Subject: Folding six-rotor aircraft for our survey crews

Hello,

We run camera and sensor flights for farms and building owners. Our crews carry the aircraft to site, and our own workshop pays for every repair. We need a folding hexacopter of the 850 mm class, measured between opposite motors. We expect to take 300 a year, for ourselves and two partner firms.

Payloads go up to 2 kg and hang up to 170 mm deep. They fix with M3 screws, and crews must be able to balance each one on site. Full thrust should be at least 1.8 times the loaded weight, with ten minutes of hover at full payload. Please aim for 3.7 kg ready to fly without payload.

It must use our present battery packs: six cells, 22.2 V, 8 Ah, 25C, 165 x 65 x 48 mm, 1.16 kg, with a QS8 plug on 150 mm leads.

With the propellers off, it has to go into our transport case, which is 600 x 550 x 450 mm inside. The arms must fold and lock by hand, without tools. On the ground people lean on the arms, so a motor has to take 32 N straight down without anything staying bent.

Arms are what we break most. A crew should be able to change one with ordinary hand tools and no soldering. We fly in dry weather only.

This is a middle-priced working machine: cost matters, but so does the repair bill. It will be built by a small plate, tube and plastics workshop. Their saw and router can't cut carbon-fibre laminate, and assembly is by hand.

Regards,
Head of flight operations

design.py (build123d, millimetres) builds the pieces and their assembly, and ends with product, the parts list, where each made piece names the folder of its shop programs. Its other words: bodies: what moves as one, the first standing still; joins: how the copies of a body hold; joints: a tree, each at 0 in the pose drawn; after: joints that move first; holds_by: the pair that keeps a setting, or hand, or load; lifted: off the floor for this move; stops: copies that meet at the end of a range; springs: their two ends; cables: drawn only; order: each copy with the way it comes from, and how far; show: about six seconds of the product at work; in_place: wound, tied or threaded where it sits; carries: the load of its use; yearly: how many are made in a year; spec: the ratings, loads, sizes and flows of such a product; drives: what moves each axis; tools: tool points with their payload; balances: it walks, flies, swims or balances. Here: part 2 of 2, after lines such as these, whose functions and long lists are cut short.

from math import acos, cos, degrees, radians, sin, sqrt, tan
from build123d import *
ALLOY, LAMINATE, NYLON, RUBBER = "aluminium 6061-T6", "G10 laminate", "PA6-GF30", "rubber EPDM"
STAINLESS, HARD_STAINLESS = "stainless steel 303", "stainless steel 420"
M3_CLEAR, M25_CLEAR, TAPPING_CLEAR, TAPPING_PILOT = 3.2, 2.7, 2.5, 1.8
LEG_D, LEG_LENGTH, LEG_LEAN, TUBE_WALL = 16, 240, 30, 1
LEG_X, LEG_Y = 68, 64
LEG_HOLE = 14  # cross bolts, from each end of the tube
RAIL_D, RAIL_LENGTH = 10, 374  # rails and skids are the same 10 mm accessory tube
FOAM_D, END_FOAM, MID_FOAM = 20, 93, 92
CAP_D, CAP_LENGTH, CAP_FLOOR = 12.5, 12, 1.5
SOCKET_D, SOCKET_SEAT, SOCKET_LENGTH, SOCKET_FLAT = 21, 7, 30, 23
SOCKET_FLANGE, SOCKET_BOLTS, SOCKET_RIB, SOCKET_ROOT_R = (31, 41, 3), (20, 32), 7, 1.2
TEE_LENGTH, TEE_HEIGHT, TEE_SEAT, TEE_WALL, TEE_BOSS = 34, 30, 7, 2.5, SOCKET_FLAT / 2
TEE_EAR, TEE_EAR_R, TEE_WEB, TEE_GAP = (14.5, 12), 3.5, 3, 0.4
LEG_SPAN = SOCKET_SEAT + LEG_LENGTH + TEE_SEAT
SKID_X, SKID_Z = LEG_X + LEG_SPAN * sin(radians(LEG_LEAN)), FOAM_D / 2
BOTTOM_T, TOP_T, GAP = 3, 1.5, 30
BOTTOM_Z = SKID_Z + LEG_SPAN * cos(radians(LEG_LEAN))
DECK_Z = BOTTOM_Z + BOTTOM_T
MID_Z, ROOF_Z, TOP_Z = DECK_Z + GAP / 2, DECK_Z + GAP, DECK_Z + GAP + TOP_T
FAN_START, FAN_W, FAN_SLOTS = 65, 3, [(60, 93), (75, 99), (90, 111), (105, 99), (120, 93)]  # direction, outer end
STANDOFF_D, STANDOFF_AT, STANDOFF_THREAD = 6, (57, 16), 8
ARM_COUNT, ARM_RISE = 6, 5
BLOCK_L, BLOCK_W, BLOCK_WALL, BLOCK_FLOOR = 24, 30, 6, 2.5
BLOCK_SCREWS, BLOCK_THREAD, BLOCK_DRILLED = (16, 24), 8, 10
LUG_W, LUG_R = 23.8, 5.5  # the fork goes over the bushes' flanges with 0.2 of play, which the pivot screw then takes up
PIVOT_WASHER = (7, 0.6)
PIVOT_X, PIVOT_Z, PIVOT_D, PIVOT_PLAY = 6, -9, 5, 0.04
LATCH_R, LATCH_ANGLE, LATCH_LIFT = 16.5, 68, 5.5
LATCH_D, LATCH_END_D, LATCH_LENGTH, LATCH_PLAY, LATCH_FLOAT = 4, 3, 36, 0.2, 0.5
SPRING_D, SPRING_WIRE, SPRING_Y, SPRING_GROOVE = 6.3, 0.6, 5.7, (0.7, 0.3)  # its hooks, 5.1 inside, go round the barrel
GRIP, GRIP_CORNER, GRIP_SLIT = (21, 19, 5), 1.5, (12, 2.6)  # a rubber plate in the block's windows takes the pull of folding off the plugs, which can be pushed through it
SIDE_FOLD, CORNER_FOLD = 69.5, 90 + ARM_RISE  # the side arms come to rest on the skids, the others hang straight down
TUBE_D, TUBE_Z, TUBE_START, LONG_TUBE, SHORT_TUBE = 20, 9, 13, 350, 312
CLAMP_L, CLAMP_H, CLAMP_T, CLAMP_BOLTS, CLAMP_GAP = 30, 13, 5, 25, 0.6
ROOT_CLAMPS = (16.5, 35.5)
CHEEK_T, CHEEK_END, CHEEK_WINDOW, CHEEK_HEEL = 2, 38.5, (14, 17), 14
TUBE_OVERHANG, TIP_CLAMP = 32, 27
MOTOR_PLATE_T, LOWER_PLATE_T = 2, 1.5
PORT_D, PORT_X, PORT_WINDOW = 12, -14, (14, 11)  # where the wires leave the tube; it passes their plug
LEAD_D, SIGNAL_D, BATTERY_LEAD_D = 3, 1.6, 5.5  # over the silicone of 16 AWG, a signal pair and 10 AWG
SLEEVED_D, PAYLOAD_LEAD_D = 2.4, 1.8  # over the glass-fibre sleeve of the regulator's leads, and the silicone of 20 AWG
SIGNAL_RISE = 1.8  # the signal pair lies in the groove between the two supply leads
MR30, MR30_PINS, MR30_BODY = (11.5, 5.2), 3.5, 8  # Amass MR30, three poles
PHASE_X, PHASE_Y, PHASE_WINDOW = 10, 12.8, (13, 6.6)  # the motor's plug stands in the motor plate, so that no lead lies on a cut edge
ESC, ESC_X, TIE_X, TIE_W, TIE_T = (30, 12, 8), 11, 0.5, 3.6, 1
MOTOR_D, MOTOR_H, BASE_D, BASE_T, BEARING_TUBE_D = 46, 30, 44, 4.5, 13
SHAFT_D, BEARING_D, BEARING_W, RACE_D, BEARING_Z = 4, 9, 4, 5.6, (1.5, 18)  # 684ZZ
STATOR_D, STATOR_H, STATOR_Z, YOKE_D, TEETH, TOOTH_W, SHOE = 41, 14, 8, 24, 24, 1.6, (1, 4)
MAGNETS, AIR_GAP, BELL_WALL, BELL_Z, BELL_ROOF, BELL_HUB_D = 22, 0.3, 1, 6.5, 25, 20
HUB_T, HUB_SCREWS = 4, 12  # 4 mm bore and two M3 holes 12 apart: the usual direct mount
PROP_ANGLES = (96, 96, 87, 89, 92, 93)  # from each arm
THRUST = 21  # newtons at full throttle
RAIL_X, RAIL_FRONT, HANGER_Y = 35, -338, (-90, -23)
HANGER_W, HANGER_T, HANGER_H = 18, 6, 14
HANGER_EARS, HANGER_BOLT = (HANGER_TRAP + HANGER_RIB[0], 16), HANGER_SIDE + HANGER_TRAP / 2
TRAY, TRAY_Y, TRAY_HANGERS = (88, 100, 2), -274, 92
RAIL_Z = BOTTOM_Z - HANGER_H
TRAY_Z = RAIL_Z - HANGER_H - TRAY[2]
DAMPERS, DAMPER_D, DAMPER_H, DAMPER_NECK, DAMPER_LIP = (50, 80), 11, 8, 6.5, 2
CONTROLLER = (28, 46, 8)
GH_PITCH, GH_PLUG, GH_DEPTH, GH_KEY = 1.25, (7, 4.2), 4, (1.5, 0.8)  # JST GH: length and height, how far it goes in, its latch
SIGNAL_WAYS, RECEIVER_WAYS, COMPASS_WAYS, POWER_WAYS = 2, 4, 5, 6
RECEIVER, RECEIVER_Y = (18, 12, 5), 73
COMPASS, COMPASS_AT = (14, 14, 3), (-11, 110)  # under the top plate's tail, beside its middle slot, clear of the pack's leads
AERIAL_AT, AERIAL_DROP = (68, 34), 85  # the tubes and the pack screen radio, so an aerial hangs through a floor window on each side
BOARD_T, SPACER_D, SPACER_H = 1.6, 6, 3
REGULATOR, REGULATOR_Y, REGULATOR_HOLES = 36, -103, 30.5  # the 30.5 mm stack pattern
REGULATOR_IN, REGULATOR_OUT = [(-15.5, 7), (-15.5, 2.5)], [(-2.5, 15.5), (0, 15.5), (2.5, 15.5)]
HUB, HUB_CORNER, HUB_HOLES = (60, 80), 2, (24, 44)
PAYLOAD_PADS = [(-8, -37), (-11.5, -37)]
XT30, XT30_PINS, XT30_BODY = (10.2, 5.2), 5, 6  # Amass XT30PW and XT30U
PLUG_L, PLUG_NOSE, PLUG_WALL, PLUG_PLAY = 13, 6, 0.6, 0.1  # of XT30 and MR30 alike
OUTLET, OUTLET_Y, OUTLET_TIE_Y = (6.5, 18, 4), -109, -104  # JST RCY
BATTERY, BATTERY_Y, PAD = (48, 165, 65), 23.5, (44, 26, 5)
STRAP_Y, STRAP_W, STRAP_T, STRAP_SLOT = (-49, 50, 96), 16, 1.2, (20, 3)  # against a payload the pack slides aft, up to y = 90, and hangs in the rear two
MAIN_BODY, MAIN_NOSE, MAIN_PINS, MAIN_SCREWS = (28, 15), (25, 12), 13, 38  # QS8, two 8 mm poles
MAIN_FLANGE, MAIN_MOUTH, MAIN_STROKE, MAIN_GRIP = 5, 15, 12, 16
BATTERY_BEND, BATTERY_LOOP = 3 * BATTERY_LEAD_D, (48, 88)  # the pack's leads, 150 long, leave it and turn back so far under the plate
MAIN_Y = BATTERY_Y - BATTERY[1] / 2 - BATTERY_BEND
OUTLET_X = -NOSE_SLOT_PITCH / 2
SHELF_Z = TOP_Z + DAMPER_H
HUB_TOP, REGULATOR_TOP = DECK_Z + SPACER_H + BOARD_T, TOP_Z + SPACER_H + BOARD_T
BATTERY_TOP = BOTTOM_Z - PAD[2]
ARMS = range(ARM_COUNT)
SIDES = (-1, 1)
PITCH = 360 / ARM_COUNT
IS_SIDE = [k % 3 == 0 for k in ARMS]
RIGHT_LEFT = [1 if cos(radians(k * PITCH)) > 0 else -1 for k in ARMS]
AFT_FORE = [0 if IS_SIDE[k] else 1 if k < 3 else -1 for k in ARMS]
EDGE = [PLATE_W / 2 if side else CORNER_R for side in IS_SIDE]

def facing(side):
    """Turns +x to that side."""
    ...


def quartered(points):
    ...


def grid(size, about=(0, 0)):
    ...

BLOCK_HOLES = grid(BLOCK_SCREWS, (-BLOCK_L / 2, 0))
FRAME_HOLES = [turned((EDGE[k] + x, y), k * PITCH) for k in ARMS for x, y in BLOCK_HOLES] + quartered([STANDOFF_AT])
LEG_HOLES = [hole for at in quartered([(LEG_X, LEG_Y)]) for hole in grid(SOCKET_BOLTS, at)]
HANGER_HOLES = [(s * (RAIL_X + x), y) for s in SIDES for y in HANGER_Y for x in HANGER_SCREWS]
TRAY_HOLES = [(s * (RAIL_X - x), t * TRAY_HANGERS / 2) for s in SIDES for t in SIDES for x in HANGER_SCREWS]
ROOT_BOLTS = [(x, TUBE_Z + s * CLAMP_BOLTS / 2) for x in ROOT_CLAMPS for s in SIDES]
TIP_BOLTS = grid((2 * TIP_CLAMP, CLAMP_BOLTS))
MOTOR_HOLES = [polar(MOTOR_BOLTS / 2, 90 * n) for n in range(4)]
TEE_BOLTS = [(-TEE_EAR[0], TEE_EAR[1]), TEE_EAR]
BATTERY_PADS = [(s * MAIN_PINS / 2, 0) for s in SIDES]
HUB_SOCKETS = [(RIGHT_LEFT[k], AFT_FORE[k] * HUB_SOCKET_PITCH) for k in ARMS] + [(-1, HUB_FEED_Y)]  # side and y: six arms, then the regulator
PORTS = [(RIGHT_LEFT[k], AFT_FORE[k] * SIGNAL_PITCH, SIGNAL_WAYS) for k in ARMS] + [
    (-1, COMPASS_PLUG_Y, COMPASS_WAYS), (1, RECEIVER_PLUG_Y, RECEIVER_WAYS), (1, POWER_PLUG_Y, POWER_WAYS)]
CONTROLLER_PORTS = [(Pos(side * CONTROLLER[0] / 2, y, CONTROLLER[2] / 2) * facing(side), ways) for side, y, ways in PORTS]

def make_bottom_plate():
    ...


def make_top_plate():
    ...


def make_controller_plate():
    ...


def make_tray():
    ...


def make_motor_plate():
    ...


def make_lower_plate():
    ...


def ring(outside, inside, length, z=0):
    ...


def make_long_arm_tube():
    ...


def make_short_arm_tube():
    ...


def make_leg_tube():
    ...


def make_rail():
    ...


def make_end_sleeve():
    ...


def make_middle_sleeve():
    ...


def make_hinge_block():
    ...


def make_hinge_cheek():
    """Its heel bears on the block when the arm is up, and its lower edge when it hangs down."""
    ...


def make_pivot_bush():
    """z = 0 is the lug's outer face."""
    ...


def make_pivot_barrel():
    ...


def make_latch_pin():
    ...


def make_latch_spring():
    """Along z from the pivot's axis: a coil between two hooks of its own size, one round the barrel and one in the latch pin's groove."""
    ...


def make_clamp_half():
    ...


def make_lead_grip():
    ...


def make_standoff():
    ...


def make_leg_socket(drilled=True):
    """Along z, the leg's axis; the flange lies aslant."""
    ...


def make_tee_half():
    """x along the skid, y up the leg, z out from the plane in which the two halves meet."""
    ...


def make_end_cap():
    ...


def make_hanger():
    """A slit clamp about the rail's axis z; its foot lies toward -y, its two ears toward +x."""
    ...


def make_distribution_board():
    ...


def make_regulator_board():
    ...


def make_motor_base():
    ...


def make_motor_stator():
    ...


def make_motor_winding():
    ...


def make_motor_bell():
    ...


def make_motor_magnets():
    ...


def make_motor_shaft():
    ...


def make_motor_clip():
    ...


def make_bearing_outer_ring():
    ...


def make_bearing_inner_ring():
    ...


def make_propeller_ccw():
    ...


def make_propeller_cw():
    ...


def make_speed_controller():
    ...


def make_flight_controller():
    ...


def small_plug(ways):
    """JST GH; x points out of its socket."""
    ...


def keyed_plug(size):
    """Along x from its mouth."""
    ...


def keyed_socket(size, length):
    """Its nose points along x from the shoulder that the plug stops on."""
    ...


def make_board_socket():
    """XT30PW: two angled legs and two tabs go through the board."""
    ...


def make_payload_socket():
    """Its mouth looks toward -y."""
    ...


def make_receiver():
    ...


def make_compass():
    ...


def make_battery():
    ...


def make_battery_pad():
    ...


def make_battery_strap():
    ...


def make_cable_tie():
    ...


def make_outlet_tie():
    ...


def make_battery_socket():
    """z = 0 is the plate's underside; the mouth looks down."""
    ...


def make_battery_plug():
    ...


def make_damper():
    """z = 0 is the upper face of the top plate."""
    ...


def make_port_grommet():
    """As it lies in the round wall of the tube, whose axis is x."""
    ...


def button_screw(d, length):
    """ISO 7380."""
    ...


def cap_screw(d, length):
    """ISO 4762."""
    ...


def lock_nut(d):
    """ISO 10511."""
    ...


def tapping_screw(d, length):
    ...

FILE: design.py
# Places

FLIP, TO_PLUS_Y, TO_MINUS_Y = Rot(180, 0, 0), Rot(-90, 0, 0), Rot(90, 0, 0)  # z turned down, to +y, to -y
RADIAL = [Rot(0, 0, k * PITCH) for k in ARMS]
HINGE = [RADIAL[k] * Pos(EDGE[k], 0, MID_Z) for k in ARMS]
PIVOT = [at * Pos(PIVOT_X, 0, PIVOT_Z) for at in HINGE]
LATCH = [at * Rot(0, 90 - LATCH_ANGLE, 0) for at in PIVOT]
ARM = [at * Rot(0, -ARM_RISE, 0) for at in PIVOT]
MOUNT = [ARM[k] * Pos(TUBE_START + (LONG_TUBE if IS_SIDE[k] else SHORT_TUBE) - TUBE_OVERHANG, 0, TUBE_Z) for k in ARMS]
MOTOR = [at * Pos(0, 0, CLAMP_H + MOTOR_PLATE_T) for at in MOUNT]
ROTOR = [at * Rot(0, 0, angle) for at, angle in zip(MOTOR, PROP_ANGLES)]
LEG = [Pos(x, y, BOTTOM_Z) * Rot(0, 0, 0 if x > 0 else 180) * Rot(0, 180 - LEG_LEAN, 0) for x, y in quartered([(LEG_X, LEG_Y)])]
TEE = [at * Pos(0, 0, LEG_SPAN) * Plane((0, 0, 0), (0, -1, 0), (1, 0, 0)).location for at in LEG]
SKID = [Pos(s * SKID_X, 0, SKID_Z) for s in SIDES]
RAIL = [Pos(s * RAIL_X, RAIL_FRONT + RAIL_LENGTH / 2, RAIL_Z) for s in SIDES]
HANGERS = ([Pos(s * RAIL_X, y, RAIL_Z) * facing(s) * TO_PLUS_Y for s in SIDES for y in HANGER_Y]
           + [Pos(s * RAIL_X, TRAY_Y + t * TRAY_HANGERS / 2, RAIL_Z) * facing(-s) * TO_MINUS_Y for s in SIDES for t in SIDES])
HUB_PLUGS = [Pos(side * HUB[0] / 2, y, HUB_TOP + XT30[1] / 2) * facing(side) for side, y in HUB_SOCKETS]
MOTOR_PLUGS = [at * Plane((PHASE_X, PHASE_Y, -PLUG_L), (0, 0, 1), (0, 1, 0)).location for at in MOTOR]
CONTROLLER_PLUGS = [Pos(0, 0, SHELF_Z + TOP_T) * place for place, _ in CONTROLLER_PORTS]
CHEEK_Y = CLAMP_H + CHEEK_T
REGULATOR_BOLTS = grid((REGULATOR_HOLES, REGULATOR_HOLES), (0, REGULATOR_Y))

if __name__ == "__main__":
    block, cheek, barrel, pin, spring, clamp = make_hinge_block(), make_hinge_cheek(), make_pivot_barrel(), make_latch_pin(), make_latch_spring(), make_clamp_half()
    long_tube, short_tube, motor_plate, lower_plate, standoff = make_long_arm_tube(), make_short_arm_tube(), make_motor_plate(), make_lower_plate(), make_standoff()
    base, stator, winding, bell, magnets = make_motor_base(), make_motor_stator(), make_motor_winding(), make_motor_bell(), make_motor_magnets()
    shaft, clip, outer_ring, inner_ring = make_motor_shaft(), make_motor_clip(), make_bearing_outer_ring(), make_bearing_inner_ring()
    ccw, cw, esc, tie = make_propeller_ccw(), make_propeller_cw(), make_speed_controller(), make_cable_tie()
    socket, leg, tee, rail, end_sleeve, middle_sleeve = make_leg_socket(), make_leg_tube(), make_tee_half(), make_rail(), make_end_sleeve(), make_middle_sleeve()
    cap, hanger, damper, pad, strap = make_end_cap(), make_hanger(), make_damper(), make_battery_pad(), make_battery_strap()
    grip, port_grommet, bush = make_lead_grip(), make_port_grommet(), make_pivot_bush()
    board_socket, supply_plug, signal_plug = make_board_socket(), keyed_plug(XT30), small_plug(SIGNAL_WAYS)
    motor_plug, motor_socket = keyed_plug(MR30), keyed_socket(MR30, MR30_BODY)
    m3x6, m3x8, m3x12, m3x14, m3_nut = button_screw(3, 6), button_screw(3, 8), button_screw(3, 12), button_screw(3, 14), lock_nut(3)
    m25x10, m25x20, m25x28, m25x35, m25_nut = button_screw(2.5, 10), cap_screw(2.5, 20), button_screw(2.5, 28), cap_screw(2.5, 35), lock_nut(2.5)
    tapping, washer, spacer = tapping_screw(2.2, 9.5), ring(PIVOT_WASHER[0], M3_CLEAR, PIVOT_WASHER[1]), ring(SPACER_D, M3_CLEAR, SPACER_H)
    assembly = Compound(children=[
        Pos(0, 0, BOTTOM_Z) * make_bottom_plate(),  # Bottom plate-1
        Pos(0, 0, ROOF_Z) * make_top_plate(),  # Top plate-1
        *[Pos(x, y, DECK_Z) * standoff for x, y in quartered([STANDOFF_AT])],  # Standoff
        *[at * block for at in HINGE],  # Hinge block
        *[at * Plane.YZ.offset(-(BLOCK_L + GRIP[2]) / 2).location * grip for at in HINGE],  # Lead grip
        *[Pos(x, y, BOTTOM_Z) * FLIP * m3x8 for x, y in FRAME_HOLES],  # Frame screw
        *[Pos(x, y, TOP_Z) * m3x8 for x, y in FRAME_HOLES],  # Frame screw
        *[at * Pos(0, y, 0) * TO_MINUS_Y * cheek for at in ARM for y in (-CLAMP_H, CHEEK_Y)],  # Hinge cheek
        *[at * side * Pos(0, 0, LUG_W / 2) * bush for at in PIVOT for side in (TO_MINUS_Y, TO_PLUS_Y)],  # Pivot bush
        *[at * Pos(0, -CHEEK_Y, 0) * TO_PLUS_Y * barrel for at in ARM],  # Pivot barrel
        *[at * Pos(0, CHEEK_Y, 0) * TO_PLUS_Y * washer for at in ARM],  # Pivot washer
        *[at * Pos(0, CHEEK_Y + PIVOT_WASHER[1], 0) * TO_PLUS_Y * m3x8 for at in ARM],  # Pivot screw
        *[at * Pos(0, 0, LATCH_R) * TO_PLUS_Y * pin for at in LATCH],  # Latch pin
        *[at * Pos(0, s * SPRING_Y, 0) * spring for at in LATCH for s in SIDES],  # Latch spring
        *[ARM[k] * Pos(TUBE_START, 0, TUBE_Z) * long_tube for k in ARMS if IS_SIDE[k]],  # Long arm tube
        *[ARM[k] * Pos(TUBE_START, 0, TUBE_Z) * short_tube for k in ARMS if not IS_SIDE[k]],  # Short arm tube
        *[at * Pos(PORT_X, 0, 0) * port_grommet for at in MOUNT],  # Port grommet
        *[at * Pos(x, 0, TUBE_Z) * side * Rot(0, 0, 90) * Pos(0, 0, -CLAMP_H) * clamp for at in ARM for side in (TO_PLUS_Y, TO_MINUS_Y) for x in ROOT_CLAMPS],  # Clamp half
        *[at * Pos(s * TIP_CLAMP, 0, 0) * side * Rot(0, 0, 90) * Pos(0, 0, -CLAMP_H) * clamp for at in MOUNT for side in (Pos(), FLIP) for s in SIDES],  # Clamp half
        *[at * Pos(x, -CHEEK_Y, z) * TO_MINUS_Y * m25x35 for at in ARM for x, z in ROOT_BOLTS],  # Clamp bolt
        *[at * Pos(x, y, 0) * m25x35 for at in MOTOR for x, y in TIP_BOLTS],  # Clamp bolt
        *[at * Pos(x, CHEEK_Y, z) * TO_PLUS_Y * m25_nut for at in ARM for x, z in ROOT_BOLTS],  # Clamp nut
        *[at * Pos(x, y, -CLAMP_H - LOWER_PLATE_T) * FLIP * m25_nut for at in MOUNT for x, y in TIP_BOLTS],  # Clamp nut
        *[at * Pos(0, 0, CLAMP_H) * motor_plate for at in MOUNT],  # Motor plate
        *[at * Pos(0, 0, -CLAMP_H - LOWER_PLATE_T) * lower_plate for at in MOUNT],  # Lower mount plate
        *[at * Pos(x, y, CLAMP_H) * FLIP * m3x6 for at in MOUNT for x, y in MOTOR_HOLES],  # Motor screw
        *[at * base for at in MOTOR],  # Motor base
        *[at * stator for at in MOTOR],  # Motor stator
        *[at * winding for at in MOTOR],  # Motor winding
        *[at * motor_plug for at in MOTOR_PLUGS],  # Motor plug
        *[at * motor_socket for at in MOTOR_PLUGS],  # Motor socket
        *[at * Pos(0, 0, z) * outer_ring for at in MOTOR for z in BEARING_Z],  # Bearing outer ring
        *[at * Pos(0, 0, z) * inner_ring for at in ROTOR for z in BEARING_Z],  # Bearing inner ring
        *[at * bell for at in ROTOR],  # Motor bell
        *[at * magnets for at in ROTOR],  # Motor magnets
        *[at * shaft for at in ROTOR],  # Motor shaft
        *[at * clip for at in ROTOR],  # Motor clip
        *[at * Pos(0, 0, MOTOR_H) * ccw for at in ROTOR[0::2]],  # Propeller CCW
        *[at * Pos(0, 0, MOTOR_H) * cw for at in ROTOR[1::2]],  # Propeller CW
        *[at * Pos(s * HUB_SCREWS / 2, 0, MOTOR_H + HUB_T) * m3x8 for at in ROTOR for s in SIDES],  # Propeller screw
        *[at * Pos(ESC_X, 0, -CLAMP_H - LOWER_PLATE_T - ESC[2]) * esc for at in MOUNT],  # Speed controller
        *[at * Pos(TIE_X, 0, -CLAMP_H) * Rot(0, 0, 90) * tie for at in MOUNT],  # Cable tie
        *[at * socket for at in LEG],  # Leg socket
        *[Pos(x, y, DECK_Z) * m3x12 for x, y in LEG_HOLES],  # Socket bolt
        *[Pos(x, y, BOTTOM_Z - SOCKET_FLANGE[2]) * FLIP * m3_nut for x, y in LEG_HOLES],  # Socket nut
        *[at * Pos(0, 0, SOCKET_SEAT) * leg for at in LEG],  # Leg tube
        *[at * Pos(-SOCKET_FLAT / 2, 0, SOCKET_SEAT + LEG_HOLE) * Rot(0, -90, 0) * m25x28 for at in LEG],  # Leg bolt
        *[at * Pos(0, TEE_SEAT + LEG_HOLE, TEE_BOSS) * m25x28 for at in TEE],  # Leg bolt
        *[at * Pos(SOCKET_FLAT / 2, 0, SOCKET_SEAT + LEG_HOLE) * Rot(0, 90, 0) * m25_nut for at in LEG],  # Leg nut
        *[at * Pos(0, TEE_SEAT + LEG_HOLE, -TEE_BOSS) * FLIP * m25_nut for at in TEE],  # Leg nut
        *[at * Rot(0, angle, 0) * tee for at in TEE for angle in (0, 180)],  # Tee half
        *[at * Pos(x, y, TEE_WEB) * m25x10 for at in TEE for x, y in TEE_BOLTS],  # Tee bolt
        *[at * Pos(x, y, -TEE_WEB) * FLIP * m25_nut for at in TEE for x, y in TEE_BOLTS],  # Tee nut
        *[at * TO_PLUS_Y * Pos(0, 0, -RAIL_LENGTH / 2) * rail for at in SKID],  # Skid
        *[at * TO_PLUS_Y * Pos(0, 0, -MID_FOAM / 2) * middle_sleeve for at in SKID],  # Middle sleeve
        *[at * end * Pos(0, 0, LEG_Y + TEE_LENGTH / 2 + 1) * end_sleeve for at in SKID for end in (TO_MINUS_Y, TO_PLUS_Y)],  # End sleeve
        *[at * TO_PLUS_Y * Pos(0, 0, -RAIL_LENGTH / 2) * rail for at in RAIL],  # Rail
        *[at * end * Pos(0, 0, -RAIL_LENGTH / 2 - CAP_FLOOR) * cap for at in SKID + RAIL for end in (TO_PLUS_Y, TO_MINUS_Y)],  # End cap
        *[at * hanger for at in HANGERS],  # Hanger
        *[at * Pos(HANGER_BOLT, HANGER_EARS[1] / 2, 0) * TO_PLUS_Y * m25x20 for at in HANGERS],  # Hanger bolt
        *[at * Pos(HANGER_BOLT, -HANGER_EARS[1] / 2, 0) * TO_MINUS_Y * Rot(0, 0, 30) * m25_nut for at in HANGERS],  # Hanger nut
        *[Pos(x, y, DECK_Z) * tapping for x, y in HANGER_HOLES],  # Hanger screw
        *[Pos(x, TRAY_Y + y, TRAY_Z) * FLIP * tapping for x, y in TRAY_HOLES],  # Hanger screw
        Pos(0, TRAY_Y, TRAY_Z) * make_tray(),  # Tray-1
        Pos(0, 0, DECK_Z + SPACER_H) * make_distribution_board(),  # Distribution board-1
        *[at * board_socket for at in HUB_PLUGS],  # Board socket
        *[at * supply_plug for at in HUB_PLUGS],  # Supply plug
        Pos(OUTLET_X, OUTLET_Y, DECK_Z) * make_payload_socket(),  # Payload socket-1
        Pos(OUTLET_X, OUTLET_TIE_Y, DECK_Z) * make_outlet_tie(),  # Outlet tie-1
        Pos(0, REGULATOR_Y, TOP_Z + SPACER_H) * make_regulator_board(),  # Regulator board-1
        *[Pos(x, y, DECK_Z) * spacer for x, y in grid(HUB_HOLES)],  # Board spacer
        *[Pos(x, y, TOP_Z) * spacer for x, y in REGULATOR_BOLTS],  # Board spacer
        *[Pos(x, y, BOTTOM_Z) * FLIP * m3x14 for x, y in grid(HUB_HOLES)],  # Board bolt
        *[Pos(x, y, REGULATOR_TOP) * m3x12 for x, y in REGULATOR_BOLTS],  # Regulator bolt
        *[Pos(x, y, HUB_TOP) * m3_nut for x, y in grid(HUB_HOLES)],  # Board nut
        *[Pos(x, y, ROOF_Z) * FLIP * m3_nut for x, y in REGULATOR_BOLTS],  # Board nut
        *[Pos(x, y, TOP_Z) * damper for x, y in grid(DAMPERS)],  # Damper
        Pos(0, 0, SHELF_Z) * make_controller_plate(),  # Controller plate-1
        Pos(0, 0, SHELF_Z + TOP_T) * make_flight_controller(),  # Flight controller-1
        *[at * signal_plug for at in CONTROLLER_PLUGS[:ARM_COUNT]],  # Signal plug
        CONTROLLER_PLUGS[-3] * small_plug(COMPASS_WAYS),  # Compass plug-1
        CONTROLLER_PLUGS[-2] * small_plug(RECEIVER_WAYS),  # Receiver plug-1
        CONTROLLER_PLUGS[-1] * small_plug(POWER_WAYS),  # Regulator plug-1
        Pos(0, RECEIVER_Y, DECK_Z) * make_receiver(),  # Receiver-1
        Pos(*COMPASS_AT, ROOF_Z) * FLIP * make_compass(),  # Compass-1
        Pos(0, MAIN_Y, BOTTOM_Z) * make_battery_socket(),  # Battery socket-1
        *[Pos(s * MAIN_SCREWS / 2, MAIN_Y, DECK_Z) * m3x8 for s in SIDES],  # Connector screw
        Pos(0, MAIN_Y, BOTTOM_Z) * make_battery_plug(),  # Battery plug-1
        *[Pos(0, y, BATTERY_TOP) * pad for y in STRAP_Y],  # Battery pad
        Pos(0, BATTERY_Y, BATTERY_TOP - BATTERY[2]) * make_battery(),  # Battery-1
        *[Pos(0, y, DECK_Z) * strap for y in STRAP_Y],  # Battery strap
    ])


def point(at, x=0, y=0, z=0):
    return [round(v, 3) for v in (at * Pos(x, y, z)).position]


def way(at, x, y, z):
    return [round(v, 5) for v in ((at * Pos(x, y, z)).position - at.position).normalized()]


def copies(name, first, count=1):
    """The names of count copies, the first of them after the piece's first 'first'."""
    return [f"{name}-{first + n + 1}" for n in range(count)]


def nth(name, k, count=1):
    """The copies that belong to arm, leg or side k, which has count of them."""
    return copies(name, k * count, count)


def put(names, direction, travel=40):
    return {"put": names, "from": list(direction), "travel": travel}


UP, DOWN, FRONT, BACK, HERE = (0, 0, 1), (0, 0, -1), (0, -1, 0), (0, 1, 0), Pos()
TUBES = [f"{'Long' if IS_SIDE[k] else 'Short'} arm tube-{IS_SIDE[:k + 1].count(IS_SIDE[k])}" for k in ARMS]
PROPELLERS = [f"Propeller {'CW' if k % 2 else 'CCW'}-{k // 2 + 1}" for k in ARMS]
SMALL_PLUGS = [*nth("Signal plug", 0, ARM_COUNT), "Compass plug-1", "Receiver plug-1", "Regulator plug-1"]
TRAY_BACK = HANGER_Y[0] - TRAY_Y - TRAY_HANGERS / 2 - HANGER_T
TRAY_FORWARD = RAIL_FRONT - CAP_FLOOR + CAP_LENGTH - (TRAY_Y - TRAY_HANGERS / 2 - HANGER_T / 2)


def motor_fixed(k):
    return nth("Motor base", k) + nth("Motor stator", k) + nth("Motor winding", k) + nth("Motor plug", k) + nth("Bearing outer ring", k, 2)


def motor_turning(k):
    return nth("Motor bell", k) + nth("Motor magnets", k) + nth("Motor shaft", k) + nth("Motor clip", k) + nth("Bearing inner ring", k, 2)


def arm_body(k):
    counts = {"Hinge cheek": 2, "Pivot barrel": 1, "Pivot washer": 1, "Pivot screw": 1, "Latch spring": 2,
              "Motor plate": 1, "Lower mount plate": 1, "Motor screw": 4, "Motor socket": 1, "Speed controller": 1, "Cable tie": 1, "Port grommet": 1}
    clamps = [copy for name in ("Clamp half", "Clamp bolt", "Clamp nut") for n in (k, k + ARM_COUNT) for copy in nth(name, n, 4)]
    return [TUBES[k], *clamps, *motor_fixed(k), *[copy for name, count in counts.items() for copy in nth(name, k, count)]]


def arm_steps(k):
    """The two nuts nearest the pivot come last, so that the fork is still free when the barrel lines its cheeks up."""
    left, right, up, down = (way(ARM[k], *d) for d in (BACK, FRONT, UP, DOWN))
    root, tip, cheeks, nuts, bushes = nth("Clamp half", k, 4), nth("Clamp half", k + ARM_COUNT, 4), nth("Hinge cheek", k, 2), nth("Clamp nut", k, 4), nth("Pivot bush", k, 2)
    motor = [{"put": motor_fixed(k) + motor_turning(k)}, put(nth("Motor plate", k), down), put(nth("Motor screw", k, 4), down)]
    arm = [{"put": cheeks[:1]}, put(root[:2], left), put([TUBES[k]], left), put(root[2:], left), put(nth("Latch pin", k), left), put(cheeks[1:], left),
           put(nth("Clamp bolt", k, 4), right), put(nuts[2:], left), put(nth("Port grommet", k), down, 10),
           put(tip[:2], down), put(tip[2:], up), {"group": f"motor {k + 1}", "steps": motor}, put([f"@motor {k + 1}"], up), put(nth("Motor socket", k), down),
           put(nth("Clamp bolt", k + ARM_COUNT, 4), up), put(nth("Lower mount plate", k), down), put(nth("Clamp nut", k + ARM_COUNT, 4), down),
           put(nth("Speed controller", k), down), {"put": nth("Cable tie", k), "in_place": "tied"}]
    return [put(bushes[:1], right, 8), put(bushes[1:], left, 8), {"group": f"arm {k + 1}", "steps": arm}, put([f"@arm {k + 1}"], way(LATCH[k], *UP), 60),
            put(nth("Pivot barrel", k), right, 32), put(nuts[:2], left, 8), put(nth("Pivot washer", k), left, 10), put(nth("Pivot screw", k), left, 12),
            {"put": nth("Latch spring", k, 2), "in_place": "opened"}]


def hanger_steps(numbers, direction):
    """Each gets its bolt and nut first, left slack until the rail is in."""
    steps = []
    for n in numbers:
        aside = [{"put": nth("Hanger", n)}, put(nth("Hanger bolt", n), way(HANGERS[n], *BACK)), put(nth("Hanger nut", n), way(HANGERS[n], *FRONT))]
        steps += [{"group": f"hanger {n + 1}", "steps": aside}, put([f"@hanger {n + 1}"], direction)]
    return steps


def plug_in(name, at):
    """Down in front of its socket, and along into it."""
    return {"put": [name], "path": [[round(v * (PLUG_NOSE + 1), 3) for v in way(at, 1, 0, 0)], [0, 0, 40]]}


def leg_steps(n):
    inward, outward = way(LEG[n], 1, 0, 0), way(LEG[n], -1, 0, 0)
    return [put(nth("Leg tube", n), way(LEG[n], *UP)), put(nth("Leg bolt", n), outward, 28), put(nth("Leg nut", n), inward, 8)]


def tee_steps(n):
    inward, outward = way(LEG[n], 1, 0, 0), way(LEG[n], -1, 0, 0)
    inner, outer = nth("Tee half", n, 2)
    return [put([inner], inward), put([outer], outward), put(nth("Leg bolt", n + 4) + nth("Tee bolt", n, 2), inward), put(nth("Leg nut", n + 4) + nth("Tee nut", n, 2), outward)]


def on(body, at, *stations):
    """Points of a cable's way on one body, each a place and a direction in the frame 'at'."""
    return [[body, point(at, *place), way(at, *direction)] for place, direction in stations]


OUT, POLES = (1, 0, 0), ("red", "black")
ESC_Z = -CLAMP_H - LOWER_PLATE_T - ESC[2] / 2
PORT_BEND = ESC_X - ESC[0] / 2 - PORT_X
SLACK_BOWS, SLACK_PITCH, SLACK_SWAY = 7, 30, 5.5  # the leads snake in the tube, which gives the 15 mm that folding draws out
STACK = (-3.3, -0.3, 2)  # red, black and signal lead pass one above the other between the latch springs
ABREAST = ((-LEAD_D / 2, 0), (LEAD_D / 2, 0), (0, SIGNAL_RISE))
PLUG_Z, SMALL_BEND = SHELF_Z + TOP_T + CONTROLLER[2] / 2, 3 * SLEEVED_D
SIGNAL_WAY, SIDE_WAY = (31, MID_Z + 5), (40, 8, MID_Z + 9)  # where the thin leads drop through the wire windows, and how high they run on
CORNER_WAY = (57, 47)  # the corner arms' supply leads turn here


def cable(d, colour, through):
    return {"d": d, "finish": f"{colour} rubber", "through": through}

def backwards(through):
    return [[body, place, [-v for v in direction]] for body, place, direction in through[::-1]]


def through_arm(k, n):
    """Through the grip, between pivot and latch pin, along the tube, and out of its port into the speed controller."""
    (y, z), high = ABREAST[n], STACK[n]
    bows = [((ROOT_CLAMPS[0] + 4 + b * SLACK_PITCH, (b > 0) * (-1) ** b * SLACK_SWAY, TUBE_Z + high), OUT) for b in range(SLACK_BOWS + 1)]
    return (on("frame", HINGE[k], *[(((s * GRIP[2] - BLOCK_L) / 2, 0, high), OUT) for s in SIDES]) + on(f"arm {k + 1}", ARM[k], *bows)
            + on(f"arm {k + 1}", MOUNT[k], ((PORT_X - PORT_BEND, y, ESC_Z + z + 2 * PORT_BEND), OUT), ((PORT_X + z, y, ESC_Z + PORT_BEND), DOWN), ((PORT_X + PORT_BEND, y, ESC_Z + z), OUT)))


def from_controller(port, x, y, level, heading):
    """Out of a plug in the flight controller's side, down through the window in the top plate, and away under it."""
    side = PORTS[port][0]
    return (on("frame", CONTROLLER_PLUGS[port], ((GH_PLUG[0] - GH_DEPTH, 0, 0), OUT))
            + on("frame", HERE, ((side * (x - SMALL_BEND), y, PLUG_Z), (side, 0, 0)), ((side * x, y, PLUG_Z - SMALL_BEND), DOWN), ((side * x, y, level + SMALL_BEND), DOWN),
                 ((side * x + heading[0] * SMALL_BEND, y + heading[1] * SMALL_BEND, level), heading)))


def from_hub(socket, n):
    return on("frame", HUB_PLUGS[socket], ((PLUG_L, SIDES[n] * XT30_PINS / 2, 0), OUT))


def arm_cables(k):
    side, fore, cables = RIGHT_LEFT[k], AFT_FORE[k], []
    for n, colour in enumerate(POLES):
        turn = [] if IS_SIDE[k] else on("frame", HERE, ((side * CORNER_WAY[0], fore * CORNER_WAY[1], MID_Z + STACK[n] - LEAD_D), (0, fore, 0)))
        cables.append(cable(LEAD_D, colour, from_hub(k, n) + turn + through_arm(k, n)))
    x, level = SIGNAL_WAY
    cables.append(cable(SIGNAL_D, "black", from_controller(k, x, PORTS[k][1], level, (0 if fore else side, fore, 0)) + through_arm(k, 2)))
    face, tail, low = CLAMP_H + MOTOR_PLATE_T, CLAMP_H + MOTOR_PLATE_T - PLUG_L - MR30_BODY, ESC_Z + (LEAD_D - ESC[2]) / 2
    across, drop = PHASE_Y - ESC[1] / 2, tail - low
    for x in (PHASE_X - MR30_PINS, PHASE_X, PHASE_X + MR30_PINS):
        for stations in ([((x, PHASE_Y, face + STATOR_Z - 2.5), DOWN), ((x, PHASE_Y, face), DOWN)],
                         [((x, PHASE_Y, tail), DOWN), ((x, ESC[1] / 2, low), (0, -2 * across * drop, across ** 2 - drop ** 2))]):
            cables.append(cable(LEAD_D, "black", on(f"arm {k + 1}", MOUNT[k], *stations)))
    return cables


def pack_cables(n):
    """From the pack in a slack loop to its plug, and from the socket to the distribution board."""
    s, (x, y), r, (start, bottom) = SIDES[n], BATTERY_PADS[n], BATTERY_BEND, BATTERY_LOOP
    loop = on("frame", Pos(x, MAIN_Y, BOTTOM_Z), ((0, r, -start), FRONT), ((s * r, 0, -start), (s, 0, 0)), ((2 * s * r, 0, -start - r), DOWN), ((2 * s * r, 0, r - bottom), DOWN),
              ((s * r, 0, -bottom), (-s, 0, 0)), ((0, 0, r - bottom), UP), ((0, 0, -MAIN_MOUTH - MAIN_GRIP), UP))
    arch = on("frame", Pos(x, 0, HUB_TOP), ((0, MAIN_Y, 0), UP), ((0, MAIN_Y + r, r), BACK), ((0, y - r, r), BACK), ((0, y, 0), DOWN))
    return [cable(BATTERY_LEAD_D, POLES[n], through) for through in (loop, arch)]


def feed_cable(n):
    """Up from its plug, out of the side window, and along the top plate's edge to the regulator."""
    (x, y), o, high = REGULATOR_IN[n], 3 * (1 - n), TOP_Z + 3.5
    rise = on("frame", HUB_PLUGS[-1] * Pos(PLUG_L + SMALL_BEND, 0, SMALL_BEND), ((0, SIDES[n] * XT30_PINS / 2, 0), UP), ((0, XT30_PINS / 2 + SMALL_BEND + 1, SMALL_BEND + 1 + o), BACK))
    return cable(SLEEVED_D, POLES[n], from_hub(-1, n) + rise + on(
        "frame", HERE, ((-62, -38 - o, ROOF_Z - 2), (-8, -2, 2)), ((-75 + o, -43 - o, high - 1.5), (-5, -4, 1.5)), ((-82 + o, -58, high), FRONT), ((-81 + o, -72, high), (0.1, -1, 0)),
        ((-70, -84 + o, high), (5, -1, 0)), ((-32, -95 + o, high + 1), (5, -0.6, 0)), ((x - 3, REGULATOR_Y + y, REGULATOR_TOP + SLEEVED_D / 2), OUT),
        ((x, REGULATOR_Y + y, REGULATOR_TOP + SLEEVED_D / 2), OUT)))


def payload_cable(n):
    (x, y), r = PAYLOAD_PADS[n], 3.5 * PAYLOAD_LEAD_D
    return cable(PAYLOAD_LEAD_D, POLES[n], on("frame", HERE, ((x, y, HUB_TOP), UP), ((x, y - r, HUB_TOP + r), FRONT), ((x - LEAD_D, MAIN_Y, HUB_TOP + r - 2), FRONT),
                                              ((OUTLET_X - SIDES[n] * OUTLET[0] / 5, OUTLET_Y + OUTLET[1] / 2, DECK_Z + OUTLET[2] / 2), FRONT)))


def body_cables():
    x, y, level = SIDE_WAY
    over, low = REGULATOR_TOP + SLEEVED_D / 2, DECK_Z + RECEIVER[2] / 2
    dive = on("frame", HERE, ((0, REGULATOR_Y + REGULATOR_OUT[1][1], over), BACK), ((0, REGULATOR_Y + REGULATOR / 2, over), BACK), ((0, 3 - FAN_START, ROOF_Z - 3), BACK))
    cables = [one for n in range(2) for one in (*pack_cables(n), feed_cable(n), payload_cable(n))]
    cables.append(cable(SLEEVED_D, "red", dive + backwards(from_controller(-1, x, -y, level, FRONT))))
    cables.append(cable(SIGNAL_D, "black", from_controller(-2, x, y, level, BACK) + on(
        "frame", HERE, ((x / 2, HUB[1] / 2, level - 4), (-2, 2, -1)), ((0, RECEIVER_Y - RECEIVER[1] / 2, low), BACK))))
    cables.append(cable(SIGNAL_D, "black", from_controller(-3, x, y, level, BACK) + on(
        "frame", Pos(*COMPASS_AT, ROOF_Z), ((0, -COMPASS[1] / 2, -COMPASS[2] / 2), BACK))))
    x, y = AERIAL_AT
    return cables + [cable(1.1, "black", on("frame", HERE, ((s * RECEIVER[0] / 2, RECEIVER_Y, low), (s, 0, 0)), ((s * x, y + SMALL_BEND, low + 1), FRONT),
                                            ((s * x, y, low + 1 - SMALL_BEND), DOWN), ((s * x, y, BOTTOM_Z - AERIAL_DROP), DOWN))) for s in SIDES]


def made(folder, material, finish):
    return {"folder": folder, "material": material, "finish": finish}


def bought(name, material, finish, grams, **more):
    return {"bought": name, "material": material, "finish": finish, "grams": grams, **more}


def standard(name):
    return {"bought": name, "finish": "blackened steel"}


def tapped(places, start, end):
    return [{"male": False, "d": 3, "pitch": 0.5, "from": [x, y, start], "to": [x, y, end]} for x, y in places]


def each(word, value):
    return {f"{word} {k + 1}": value(k) if callable(value) else value for k in ARMS}


BLACK, ANODISED = "#161616 plastic", "#141414 anodised aluminium"
OUTRUNNER = "brushless outrunner motor 4114, 380 rpm/V, 22.2 V 360 W, with MR30 plug"

product = {
    "name": "Folding carbon hexacopter, 850 mm",
    "yearly": 300,
    "pieces": {
        "Bottom plate": made("bottom_plate", LAMINATE, BLACK),
        "Top plate": made("top_plate", LAMINATE, BLACK),
        "Controller plate": made("controller_plate", LAMINATE, BLACK),
        "Tray": made("tray", LAMINATE, BLACK),
        "Motor plate": made("motor_plate", ALLOY, ANODISED),
        "Lower mount plate": made("lower_plate", LAMINATE, BLACK),
        "Long arm tube": made("long_arm_tube", ALLOY, ANODISED),
        "Short arm tube": made("short_arm_tube", ALLOY, ANODISED),
        "Leg tube": made("leg_tube", ALLOY, ANODISED),
        "Rail": made("rail", ALLOY, ANODISED),
        "Skid": made("rail", ALLOY, ANODISED),
        "Hinge block": {**made("hinge_block", ALLOY, ANODISED), "threads": [t for s in SIDES for t in tapped(BLOCK_HOLES, s * GAP / 2, s * (GAP / 2 - BLOCK_THREAD))]},
        "Hinge cheek": made("hinge_cheek", ALLOY, ANODISED),
        "Standoff": made("standoff", ALLOY, ANODISED),
        "Pivot barrel": made("pivot_barrel", STAINLESS, "stainless steel"),
        "Latch pin": made("latch_pin", HARD_STAINLESS, "stainless steel"),
        "Clamp half": made("clamp_half", NYLON, BLACK),
        "Leg socket": made("leg_socket", NYLON, BLACK),
        "Tee half": made("tee_half", NYLON, BLACK),
        "Hanger": made("hanger", NYLON, BLACK),
        "End cap": made("end_cap", RUBBER, "black rubber"),
        "Lead grip": made("lead_grip", RUBBER, "black rubber"),
        "End sleeve": made("end_sleeve", "foam", "black rubber"),
        "Middle sleeve": made("middle_sleeve", "foam", "black rubber"),
        "Distribution board": made("distribution_board", "FR4", "black plastic"),
        "Regulator board": made("regulator_board", "FR4", "#8c9088 plastic"),
        "Motor base": bought(OUTRUNNER, "aluminium", ANODISED, 18, threads=tapped(MOTOR_HOLES, 0, BASE_T)),
        "Motor stator": bought(OUTRUNNER, "steel", "steel", 48),
        "Motor winding": bought(OUTRUNNER, "copper", "copper", 32),
        "Motor plug": bought(OUTRUNNER, "PA6", BLACK, 1.5),
        "Bearing outer ring": bought(OUTRUNNER, "steel", "steel", 0.7),
        "Bearing inner ring": bought(OUTRUNNER, "steel", "steel", 0.3),
        "Motor bell": bought(OUTRUNNER, "aluminium", ANODISED, 27, threads=tapped([(s * HUB_SCREWS / 2, 0) for s in SIDES], MOTOR_H, BELL_ROOF)),
        "Motor magnets": bought(OUTRUNNER, "steel", "nickel", 15),
        "Motor shaft": bought(OUTRUNNER, "steel", "stainless steel", 3.3),
        "Motor clip": bought(OUTRUNNER, "steel", "blackened steel", 0.1),
        "Propeller CCW": bought("carbon propeller 15 x 5.5, anticlockwise", "carbon fibre", BLACK, 23),
        "Propeller CW": bought("carbon propeller 15 x 5.5, clockwise", "carbon fibre", BLACK, 23),
        "Speed controller": bought("brushless speed controller 35 A, 22.2 V, sleeved", "plastic", BLACK, 9),
        "Flight controller": bought("flight controller with gyros, accelerometers, compass and barometer, JST GH sockets, 5 V 2 W", "plastic", BLACK, 16),
        "Receiver": bought("diversity radio receiver 2.4 GHz with two wire aerials, 5 V 0.3 W", "plastic", BLACK, 3),
        "Compass": bought("three-axis compass module, I2C, sleeved, 5 V 0.02 W", "plastic", BLACK, 1),
        "Battery": bought("lithium polymer battery pack 6S 22.2 V 8 Ah 25C, with balance lead", "plastic", BLACK, 1160),
        "Battery socket": bought("QS8 panel socket, 110 A, 180 A peak", "PA6", BLACK, 24, threads=tapped([(s * MAIN_SCREWS / 2, 0) for s in SIDES], 0, -MAIN_FLANGE)),
        "Battery plug": bought("QS8 anti-spark plug, 110 A, 180 A peak", "PA6", BLACK, 20),
        "Board socket": bought("XT30PW board socket, 15 A, 30 A peak", "PA6", BLACK, 1.3),
        "Supply plug": bought("XT30U plug, 15 A, 30 A peak", "PA6", BLACK, 1),
        "Motor socket": bought("MR30 three-pole socket, 15 A, 30 A peak", "PA6", BLACK, 1.5),
        "Payload socket": bought("JST RCY two-pole socket, 3 A", "PA6", BLACK, 0.5),
        "Signal plug": bought(f"JST GH plug, {SIGNAL_WAYS} ways", "PA6", BLACK, 0.1),
        "Receiver plug": bought(f"JST GH plug, {RECEIVER_WAYS} ways", "PA6", BLACK, 0.1),
        "Compass plug": bought(f"JST GH plug, {COMPASS_WAYS} ways", "PA6", BLACK, 0.1),
        "Regulator plug": bought(f"JST GH plug, {POWER_WAYS} ways", "PA6", BLACK, 0.2),
        "Battery strap": bought("hook and loop strap 16 x 300", "fabric", "black fabric", 5),
        "Battery pad": bought("self-adhesive battery pad 44 x 26 x 5", "foam", "black rubber", 1),
        **{name: bought("cable tie 3.6 x 100", "PA6", BLACK, 0.3, flexible=True) for name in ("Cable tie", "Outlet tie")},
        "Damper": bought("silicone damping ball 11 x 15", "silicone", "#35a8d8 plastic", 0.9),
        "Port grommet": bought("open rubber grommet 10 x 12 x 1", "rubber", "black rubber", 0.4),
        "Latch spring": bought("extension spring with open hooks, 0.6 x 6.3 x 17 free, 0.6 N/mm", "stainless spring steel 301", "stainless steel", 0.4, flexible=True),
        "Board spacer": bought("nylon spacer 3.2 x 6 x 3", "PA6", BLACK, 0.1),
        "Pivot bush": bought("flanged polymer bush 5 x 7 x 4", "acetal (POM)", BLACK, 0.2),
        "Pivot washer": bought("conical spring washer DIN 6796 M3", "spring steel", "blackened steel", 0.15),
        **{name: standard("ISO7380 M3x8") for name in ("Frame screw", "Pivot screw", "Propeller screw", "Connector screw")},
        **{name: standard("ISO7380 M3x12") for name in ("Socket bolt", "Regulator bolt")},
        **{name: standard("ISO10511 M3") for name in ("Socket nut", "Board nut")},
        **{name: standard("ISO10511 M2.5") for name in ("Clamp nut", "Leg nut", "Tee nut", "Hanger nut")},
        "Board bolt": standard("ISO7380 M3x14"),
        "Motor screw": standard("ISO7380 M3x6"),
        "Clamp bolt": standard("ISO4762 M2.5x35"),
        "Hanger bolt": standard("ISO4762 M2.5x20"),
        "Leg bolt": standard("ISO7380 M2.5x28"),
        "Tee bolt": standard("ISO7380 M2.5x10"),
        "Hanger screw": standard("TAPPING 2.2x9.5"),
    },
    "bodies": {
        "frame": ["Bottom plate-1"],
        **each("arm", arm_body),
        **each("latch", lambda k: nth("Latch pin", k)),
        **each("rotor", lambda k: motor_turning(k) + [PROPELLERS[k]] + nth("Propeller screw", k, 2)),
        "tray": ["Tray-1", *nth("Hanger", 1, 4), *nth("Hanger bolt", 1, 4), *nth("Hanger nut", 1, 4), *nth("Hanger screw", 1, 8)],
    },
    # Clamp halves and tee halves are drawn shut on their tubes by their bolts and lock nuts, and are listed by those alone
    # Frame, pivot, motor, propeller and connector screws go in with medium threadlocker, which isn't listed as a join
    "joins": [
        *[[f"Cable tie-{k + 1}", f"{name}-{k + 1}", "tie"] for k in ARMS for name in ("Speed controller", "Lower mount plate")],
        *[[soft, f"Skid-{n + 1}", "press"] for n in range(2) for soft in nth("Middle sleeve", n) + nth("End sleeve", n, 2) + nth("End cap", n, 2)],
        *[[cap, f"Rail-{n + 1}", "press"] for n in range(2) for cap in nth("End cap", n + 2, 2)],
        *[[hanger, f"Rail-{n + 1}", "clamp"] for n in range(2) for hanger in nth("Hanger", n, 2)],
        *[[bush, f"Hinge block-{k + 1}", "press"] for k in ARMS for bush in nth("Pivot bush", k, 2)],
        *[["Outlet tie-1", held, "tie"] for held in ("Payload socket-1", "Bottom plate-1")],
        *[[socket, "Distribution board-1", "solder"] for socket in nth("Board socket", 0, len(HUB_SOCKETS))],
        *[[f"Lead grip-{k + 1}", f"Hinge block-{k + 1}", "snap"] for k in ARMS],
        *[[f"Port grommet-{k + 1}", TUBES[k], "snap"] for k in ARMS],
        *[[damper, plate, "snap"] for damper in nth("Damper", 0, 4) for plate in ("Top plate-1", "Controller plate-1")],
        *[[strap, held, "tie"] for strap in nth("Battery strap", 0, len(STRAP_Y)) for held in ("Battery-1", "Bottom plate-1")],  # hook and loop
        *[[taped, "Bottom plate-1", "glue"] for taped in ("Receiver-1", *nth("Battery pad", 0, len(STRAP_Y)))],  # double-sided tape
        ["Flight controller-1", "Controller plate-1", "glue"],  # double-sided tape
        ["Compass-1", "Top plate-1", "glue"],  # double-sided tape
        # Sprung contacts or a latch hold each plug, and it pulls out by hand
        ["Battery plug-1", "Battery socket-1", "press"],
        *[[f"Supply plug-{n + 1}", f"Board socket-{n + 1}", "press"] for n in range(len(HUB_SOCKETS))],
        *[[f"Motor socket-{k + 1}", f"Motor plug-{k + 1}", "press"] for k in ARMS],
        *[[plug, "Flight controller-1", "press"] for plug in SMALL_PLUGS],
    ],
    # Thrust holds each arm against its stop, and the wedged latch takes only its weight. A folded arm stays where it is put, by the friction of its bushes' flanges.
    # The tray is slid with its four hanger bolts slack; tightened to 0.2 N m, they clamp it to the rails.
    "joints": [
        *[{"name": f"fold {k + 1}", "type": "hinge", "on": "frame", "moves": f"arm {k + 1}", "at": point(PIVOT[k]), "axis": way(PIVOT[k], *BACK),
           "range": [0, SIDE_FOLD if IS_SIDE[k] else CORNER_FOLD], "after": {f"latch {k + 1}": LATCH_LIFT}, "lifted": True,
           "holds_by": nth("Latch pin", k) + nth("Hinge block", k)} for k in ARMS],
        *[{"name": f"latch {k + 1}", "type": "slide", "on": f"arm {k + 1}", "moves": f"latch {k + 1}", "at": point(LATCH[k], z=LATCH_R), "axis": way(LATCH[k], *UP),
           "range": [0, LATCH_LIFT]} for k in ARMS],
        *[{"name": f"rotor {k + 1}", "type": "hinge", "on": f"arm {k + 1}", "moves": f"rotor {k + 1}", "at": point(MOTOR[k], z=MOTOR_H / 2), "axis": way(MOTOR[k], *UP)} for k in ARMS],
        {"name": "tray", "type": "slide", "on": "frame", "moves": "tray", "at": [0, TRAY_Y, RAIL_Z], "axis": BACK, "range": [TRAY_FORWARD, TRAY_BACK], "holds_by": ["Hanger-5", "Rail-1"]},
    ],
    "stops": [
        *[{"joint": f"fold {k + 1}", "at": 0, "between": [f"Hinge cheek-{2 * k + 1}", f"Hinge block-{k + 1}"]} for k in ARMS],
        *[{"joint": f"fold {k + 1}", "at": CORNER_FOLD, "between": [f"Hinge cheek-{2 * k + 1}", f"Hinge block-{k + 1}"]} for k in ARMS if not IS_SIDE[k]],
        {"joint": "fold 1", "at": SIDE_FOLD, "between": ["Long arm tube-1", "Middle sleeve-2"]},
        {"joint": "fold 4", "at": SIDE_FOLD, "between": ["Long arm tube-2", "Middle sleeve-1"]},
        *[{"joint": f"latch {k + 1}", "at": 0, "between": [f"Latch pin-{k + 1}", f"Hinge block-{k + 1}"]} for k in ARMS],
        *[{"joint": f"latch {k + 1}", "at": LATCH_LIFT, "between": [f"Latch pin-{k + 1}", f"Hinge cheek-{2 * k + 1}"]} for k in ARMS],
        {"joint": "tray", "at": TRAY_FORWARD, "between": ["Hanger-5", "End cap-5"]},
        {"joint": "tray", "at": TRAY_BACK, "between": ["Hanger-6", "Hanger-1"]},
    ],
    "springs": [{"copy": spring, "from": [f"arm {k + 1}", point(LATCH[k], y=s * SPRING_Y, z=-PIVOT_D / 2)],
                 "to": [f"latch {k + 1}", point(LATCH[k], y=s * SPRING_Y, z=LATCH_R + LATCH_D / 2)]} for k in ARMS for s, spring in zip(SIDES, nth("Latch spring", k, 2))],
    # 0.025 N m an ampere: 10 A for good; 16 A and 6,500 rpm at full throttle on the nominal 22.2 V.
    "drives": [{"joint": f"rotor {k + 1}", "by": nth("Motor stator", k) + nth("Motor magnets", k), "rated": 0.25, "peak": 0.4, "speed": 39000} for k in ARMS],
    # The full payload is flown with the pack slid aft and the tray's rear bolts under the key holes: the centre of mass is then 35 ahead of the middle, and the front rotors hover at 86% of their rated torque.
    "tools": [{"on": "Tray-1", "at": [0, TRAY_Y, TRAY_Z], "payload_kg": 2}],
    "carries": [{"on": ["Tray-1"], "newtons": 20}],
    "balances": True,
    # Rail VBAT, 22.2 V: 30 A in hover with full payload, and 132 A for seconds at full throttle on a fresh pack. Battery (200 A), QS8 plug and socket (180 A), 10 AWG pair, distribution board.
    #   Each motor, 22 A at most: XT30 plug (30 A), 16 AWG pair, its own 35 A speed controller with current limit, three 16 AWG phase leads, MR30 plug (30 A).
    #   The motors' branches have no fuse and the pack no cut-out, as either could stop a sound motor in flight: the flight controller lands the craft at low voltage.
    #   The motors have no brakes and no encoders: each speed controller reads the back EMF.
    # Rail PAYLOAD, 22.2 V, 3 A: its own fuse on the distribution board, a 20 AWG pair, and the RCY socket at the nose. A short there opens that fuse alone; the payload makes its own 5 V.
    # Rail 5 V, 1 A, for flight controller, receiver and compass only: a second fuse, XT30 plug, sleeved 18 AWG pair, regulator board, and a sleeved three-core lead (5 V, return, pack voltage).
    #   Both fuses break 1,500 A; the pack gives under 1,000 A into a short behind them.
    #   Gyros, accelerometers and barometer are inside the flight controller; one signal pair runs from it to each speed controller.
    #   Compass at the tail: one five-core lead (5 V, clock, data, ready, return). The flight controller's own compass lies over the pack's leads, and is switched off.
    #   Receiver: one four-core lead (5 V, return, serial data), and its two aerials.
    # Each arm is wired and tried on the bench. Its XT30 and signal plugs go through the grip's slit, and are reached through the top plate's windows.
    # The pack's balance lead, which only the charger uses, isn't drawn
    # Stop: the pilot's motor cut disarms all six drivers, and the QS8 plug is the main switch. On a lost link the craft levels, holds its heading, lands under power, and only then disarms.
    "cables": body_cables() + [cable for k in ARMS for cable in arm_cables(k)],
    "order": [
        {"put": ["Bottom plate-1"]},
        *hanger_steps(range(4), DOWN), put(nth("Hanger screw", 0, 8), UP),
        put(nth("Leg socket", 0, 4), DOWN), put(nth("Socket bolt", 0, 16), UP), put(nth("Socket nut", 0, 16), DOWN, 8),
        put(["Battery socket-1"], DOWN), put(nth("Connector screw", 0, 2), UP),
        {"group": "hub", "steps": [{"put": ["Distribution board-1"]}, put(nth("Board socket", 0, len(HUB_SOCKETS)), UP)]},
        put(nth("Board bolt", 0, 4), DOWN), put(nth("Board spacer", 0, 4), UP), put(["@hub"], UP), put(nth("Board nut", 0, 4), UP),
        put(["Payload socket-1"], UP), {"put": ["Outlet tie-1"], "in_place": "tied"},
        put(["Receiver-1"], UP), put(nth("Standoff", 0, 4) + nth("Hinge block", 0, ARM_COUNT), UP), put(nth("Frame screw", 0, len(FRAME_HOLES)), DOWN, 12),
        put(nth("Lead grip", 0, ARM_COUNT), UP),
        *[step for k in ARMS for step in arm_steps(k)],
        *[plug_in(f"Supply plug-{n + 1}", at) for n, at in enumerate(HUB_PLUGS)],
        {"group": "lid", "steps": [
            {"put": ["Top plate-1"]}, put(nth("Board spacer", 1, 4), UP), put(["Regulator board-1"], UP), put(nth("Regulator bolt", 0, 4), UP), put(nth("Board nut", 1, 4), DOWN),
            put(nth("Damper", 0, 4), UP), put(["Controller plate-1"], UP), put(["Flight controller-1"], UP), put(["Compass-1"], DOWN)]},
        put(["@lid"], UP), put(nth("Frame screw", 1, len(FRAME_HOLES)), UP), *[plug_in(plug, at) for plug, at in zip(SMALL_PLUGS, CONTROLLER_PLUGS)],
        *[step for n in range(4) for step in leg_steps(n)],
        *[step for n in range(2) for step in (
            {"group": f"skid {n + 1}", "steps": [{"put": nth("Skid", n)}, put(nth("Middle sleeve", n), FRONT, 250)]},
            put([f"@skid {n + 1}"], DOWN), *tee_steps(2 * n), *tee_steps(2 * n + 1))],
        put(["End sleeve-1", "End sleeve-3"], FRONT, 120), put(["End sleeve-2", "End sleeve-4"], BACK, 120),
        put(["End cap-1", "End cap-3"], FRONT), put(["End cap-2", "End cap-4"], BACK),
        put(nth("Rail", 0, 2), FRONT, 150), put(["End cap-6", "End cap-8"], BACK, 15),
        {"group": "tray", "steps": [{"put": ["Tray-1"]}, *hanger_steps(range(4, 8), UP), put(nth("Hanger screw", 1, 8), DOWN)]},
        put(["@tray"], FRONT, 130), put(["End cap-5", "End cap-7"], FRONT),
        *[step for k in ARMS for step in (put([PROPELLERS[k]], way(MOTOR[k], *UP)), put(nth("Propeller screw", k, 2), way(MOTOR[k], *UP)))],
        put(nth("Battery pad", 0, len(STRAP_Y)), DOWN), put(["Battery-1"], DOWN, 90), {"put": nth("Battery strap", 0, len(STRAP_Y)), "in_place": "threaded"}, put(["Battery plug-1"], DOWN),
    ],
    "show": [
        {"move": each("latch", LATCH_LIFT), "seconds": 0.3},
        {"move": each("fold", 36), "seconds": 1},
        {"move": each("fold", 0), "seconds": 1},
        {"move": each("latch", 0), "seconds": 0.3},
        {"move": {"tray": 120}, "seconds": 0.8},
        {"move": each("rotor", lambda k: -1800 if k % 2 else 1800), "seconds": 3, "steady": True},
    ],
    # Full thrust is stated for one long and one short arm, of which the others are copies; 32 N down on a side motor leaves the craft on its skids: without payload it tips at 33 N.
    "spec": {"grams": 3700, "volts": 22.2, "loads": [
        *[{"on": f"Motor base-{k + 1}", "newtons": THRUST, "way": way(MOTOR[k], *UP), "at": point(MOTOR[k])} for k in ARMS[:2]],
        {"on": "Motor base-1", "newtons": 32, "way": DOWN, "at": point(MOTOR[0])}]},
}
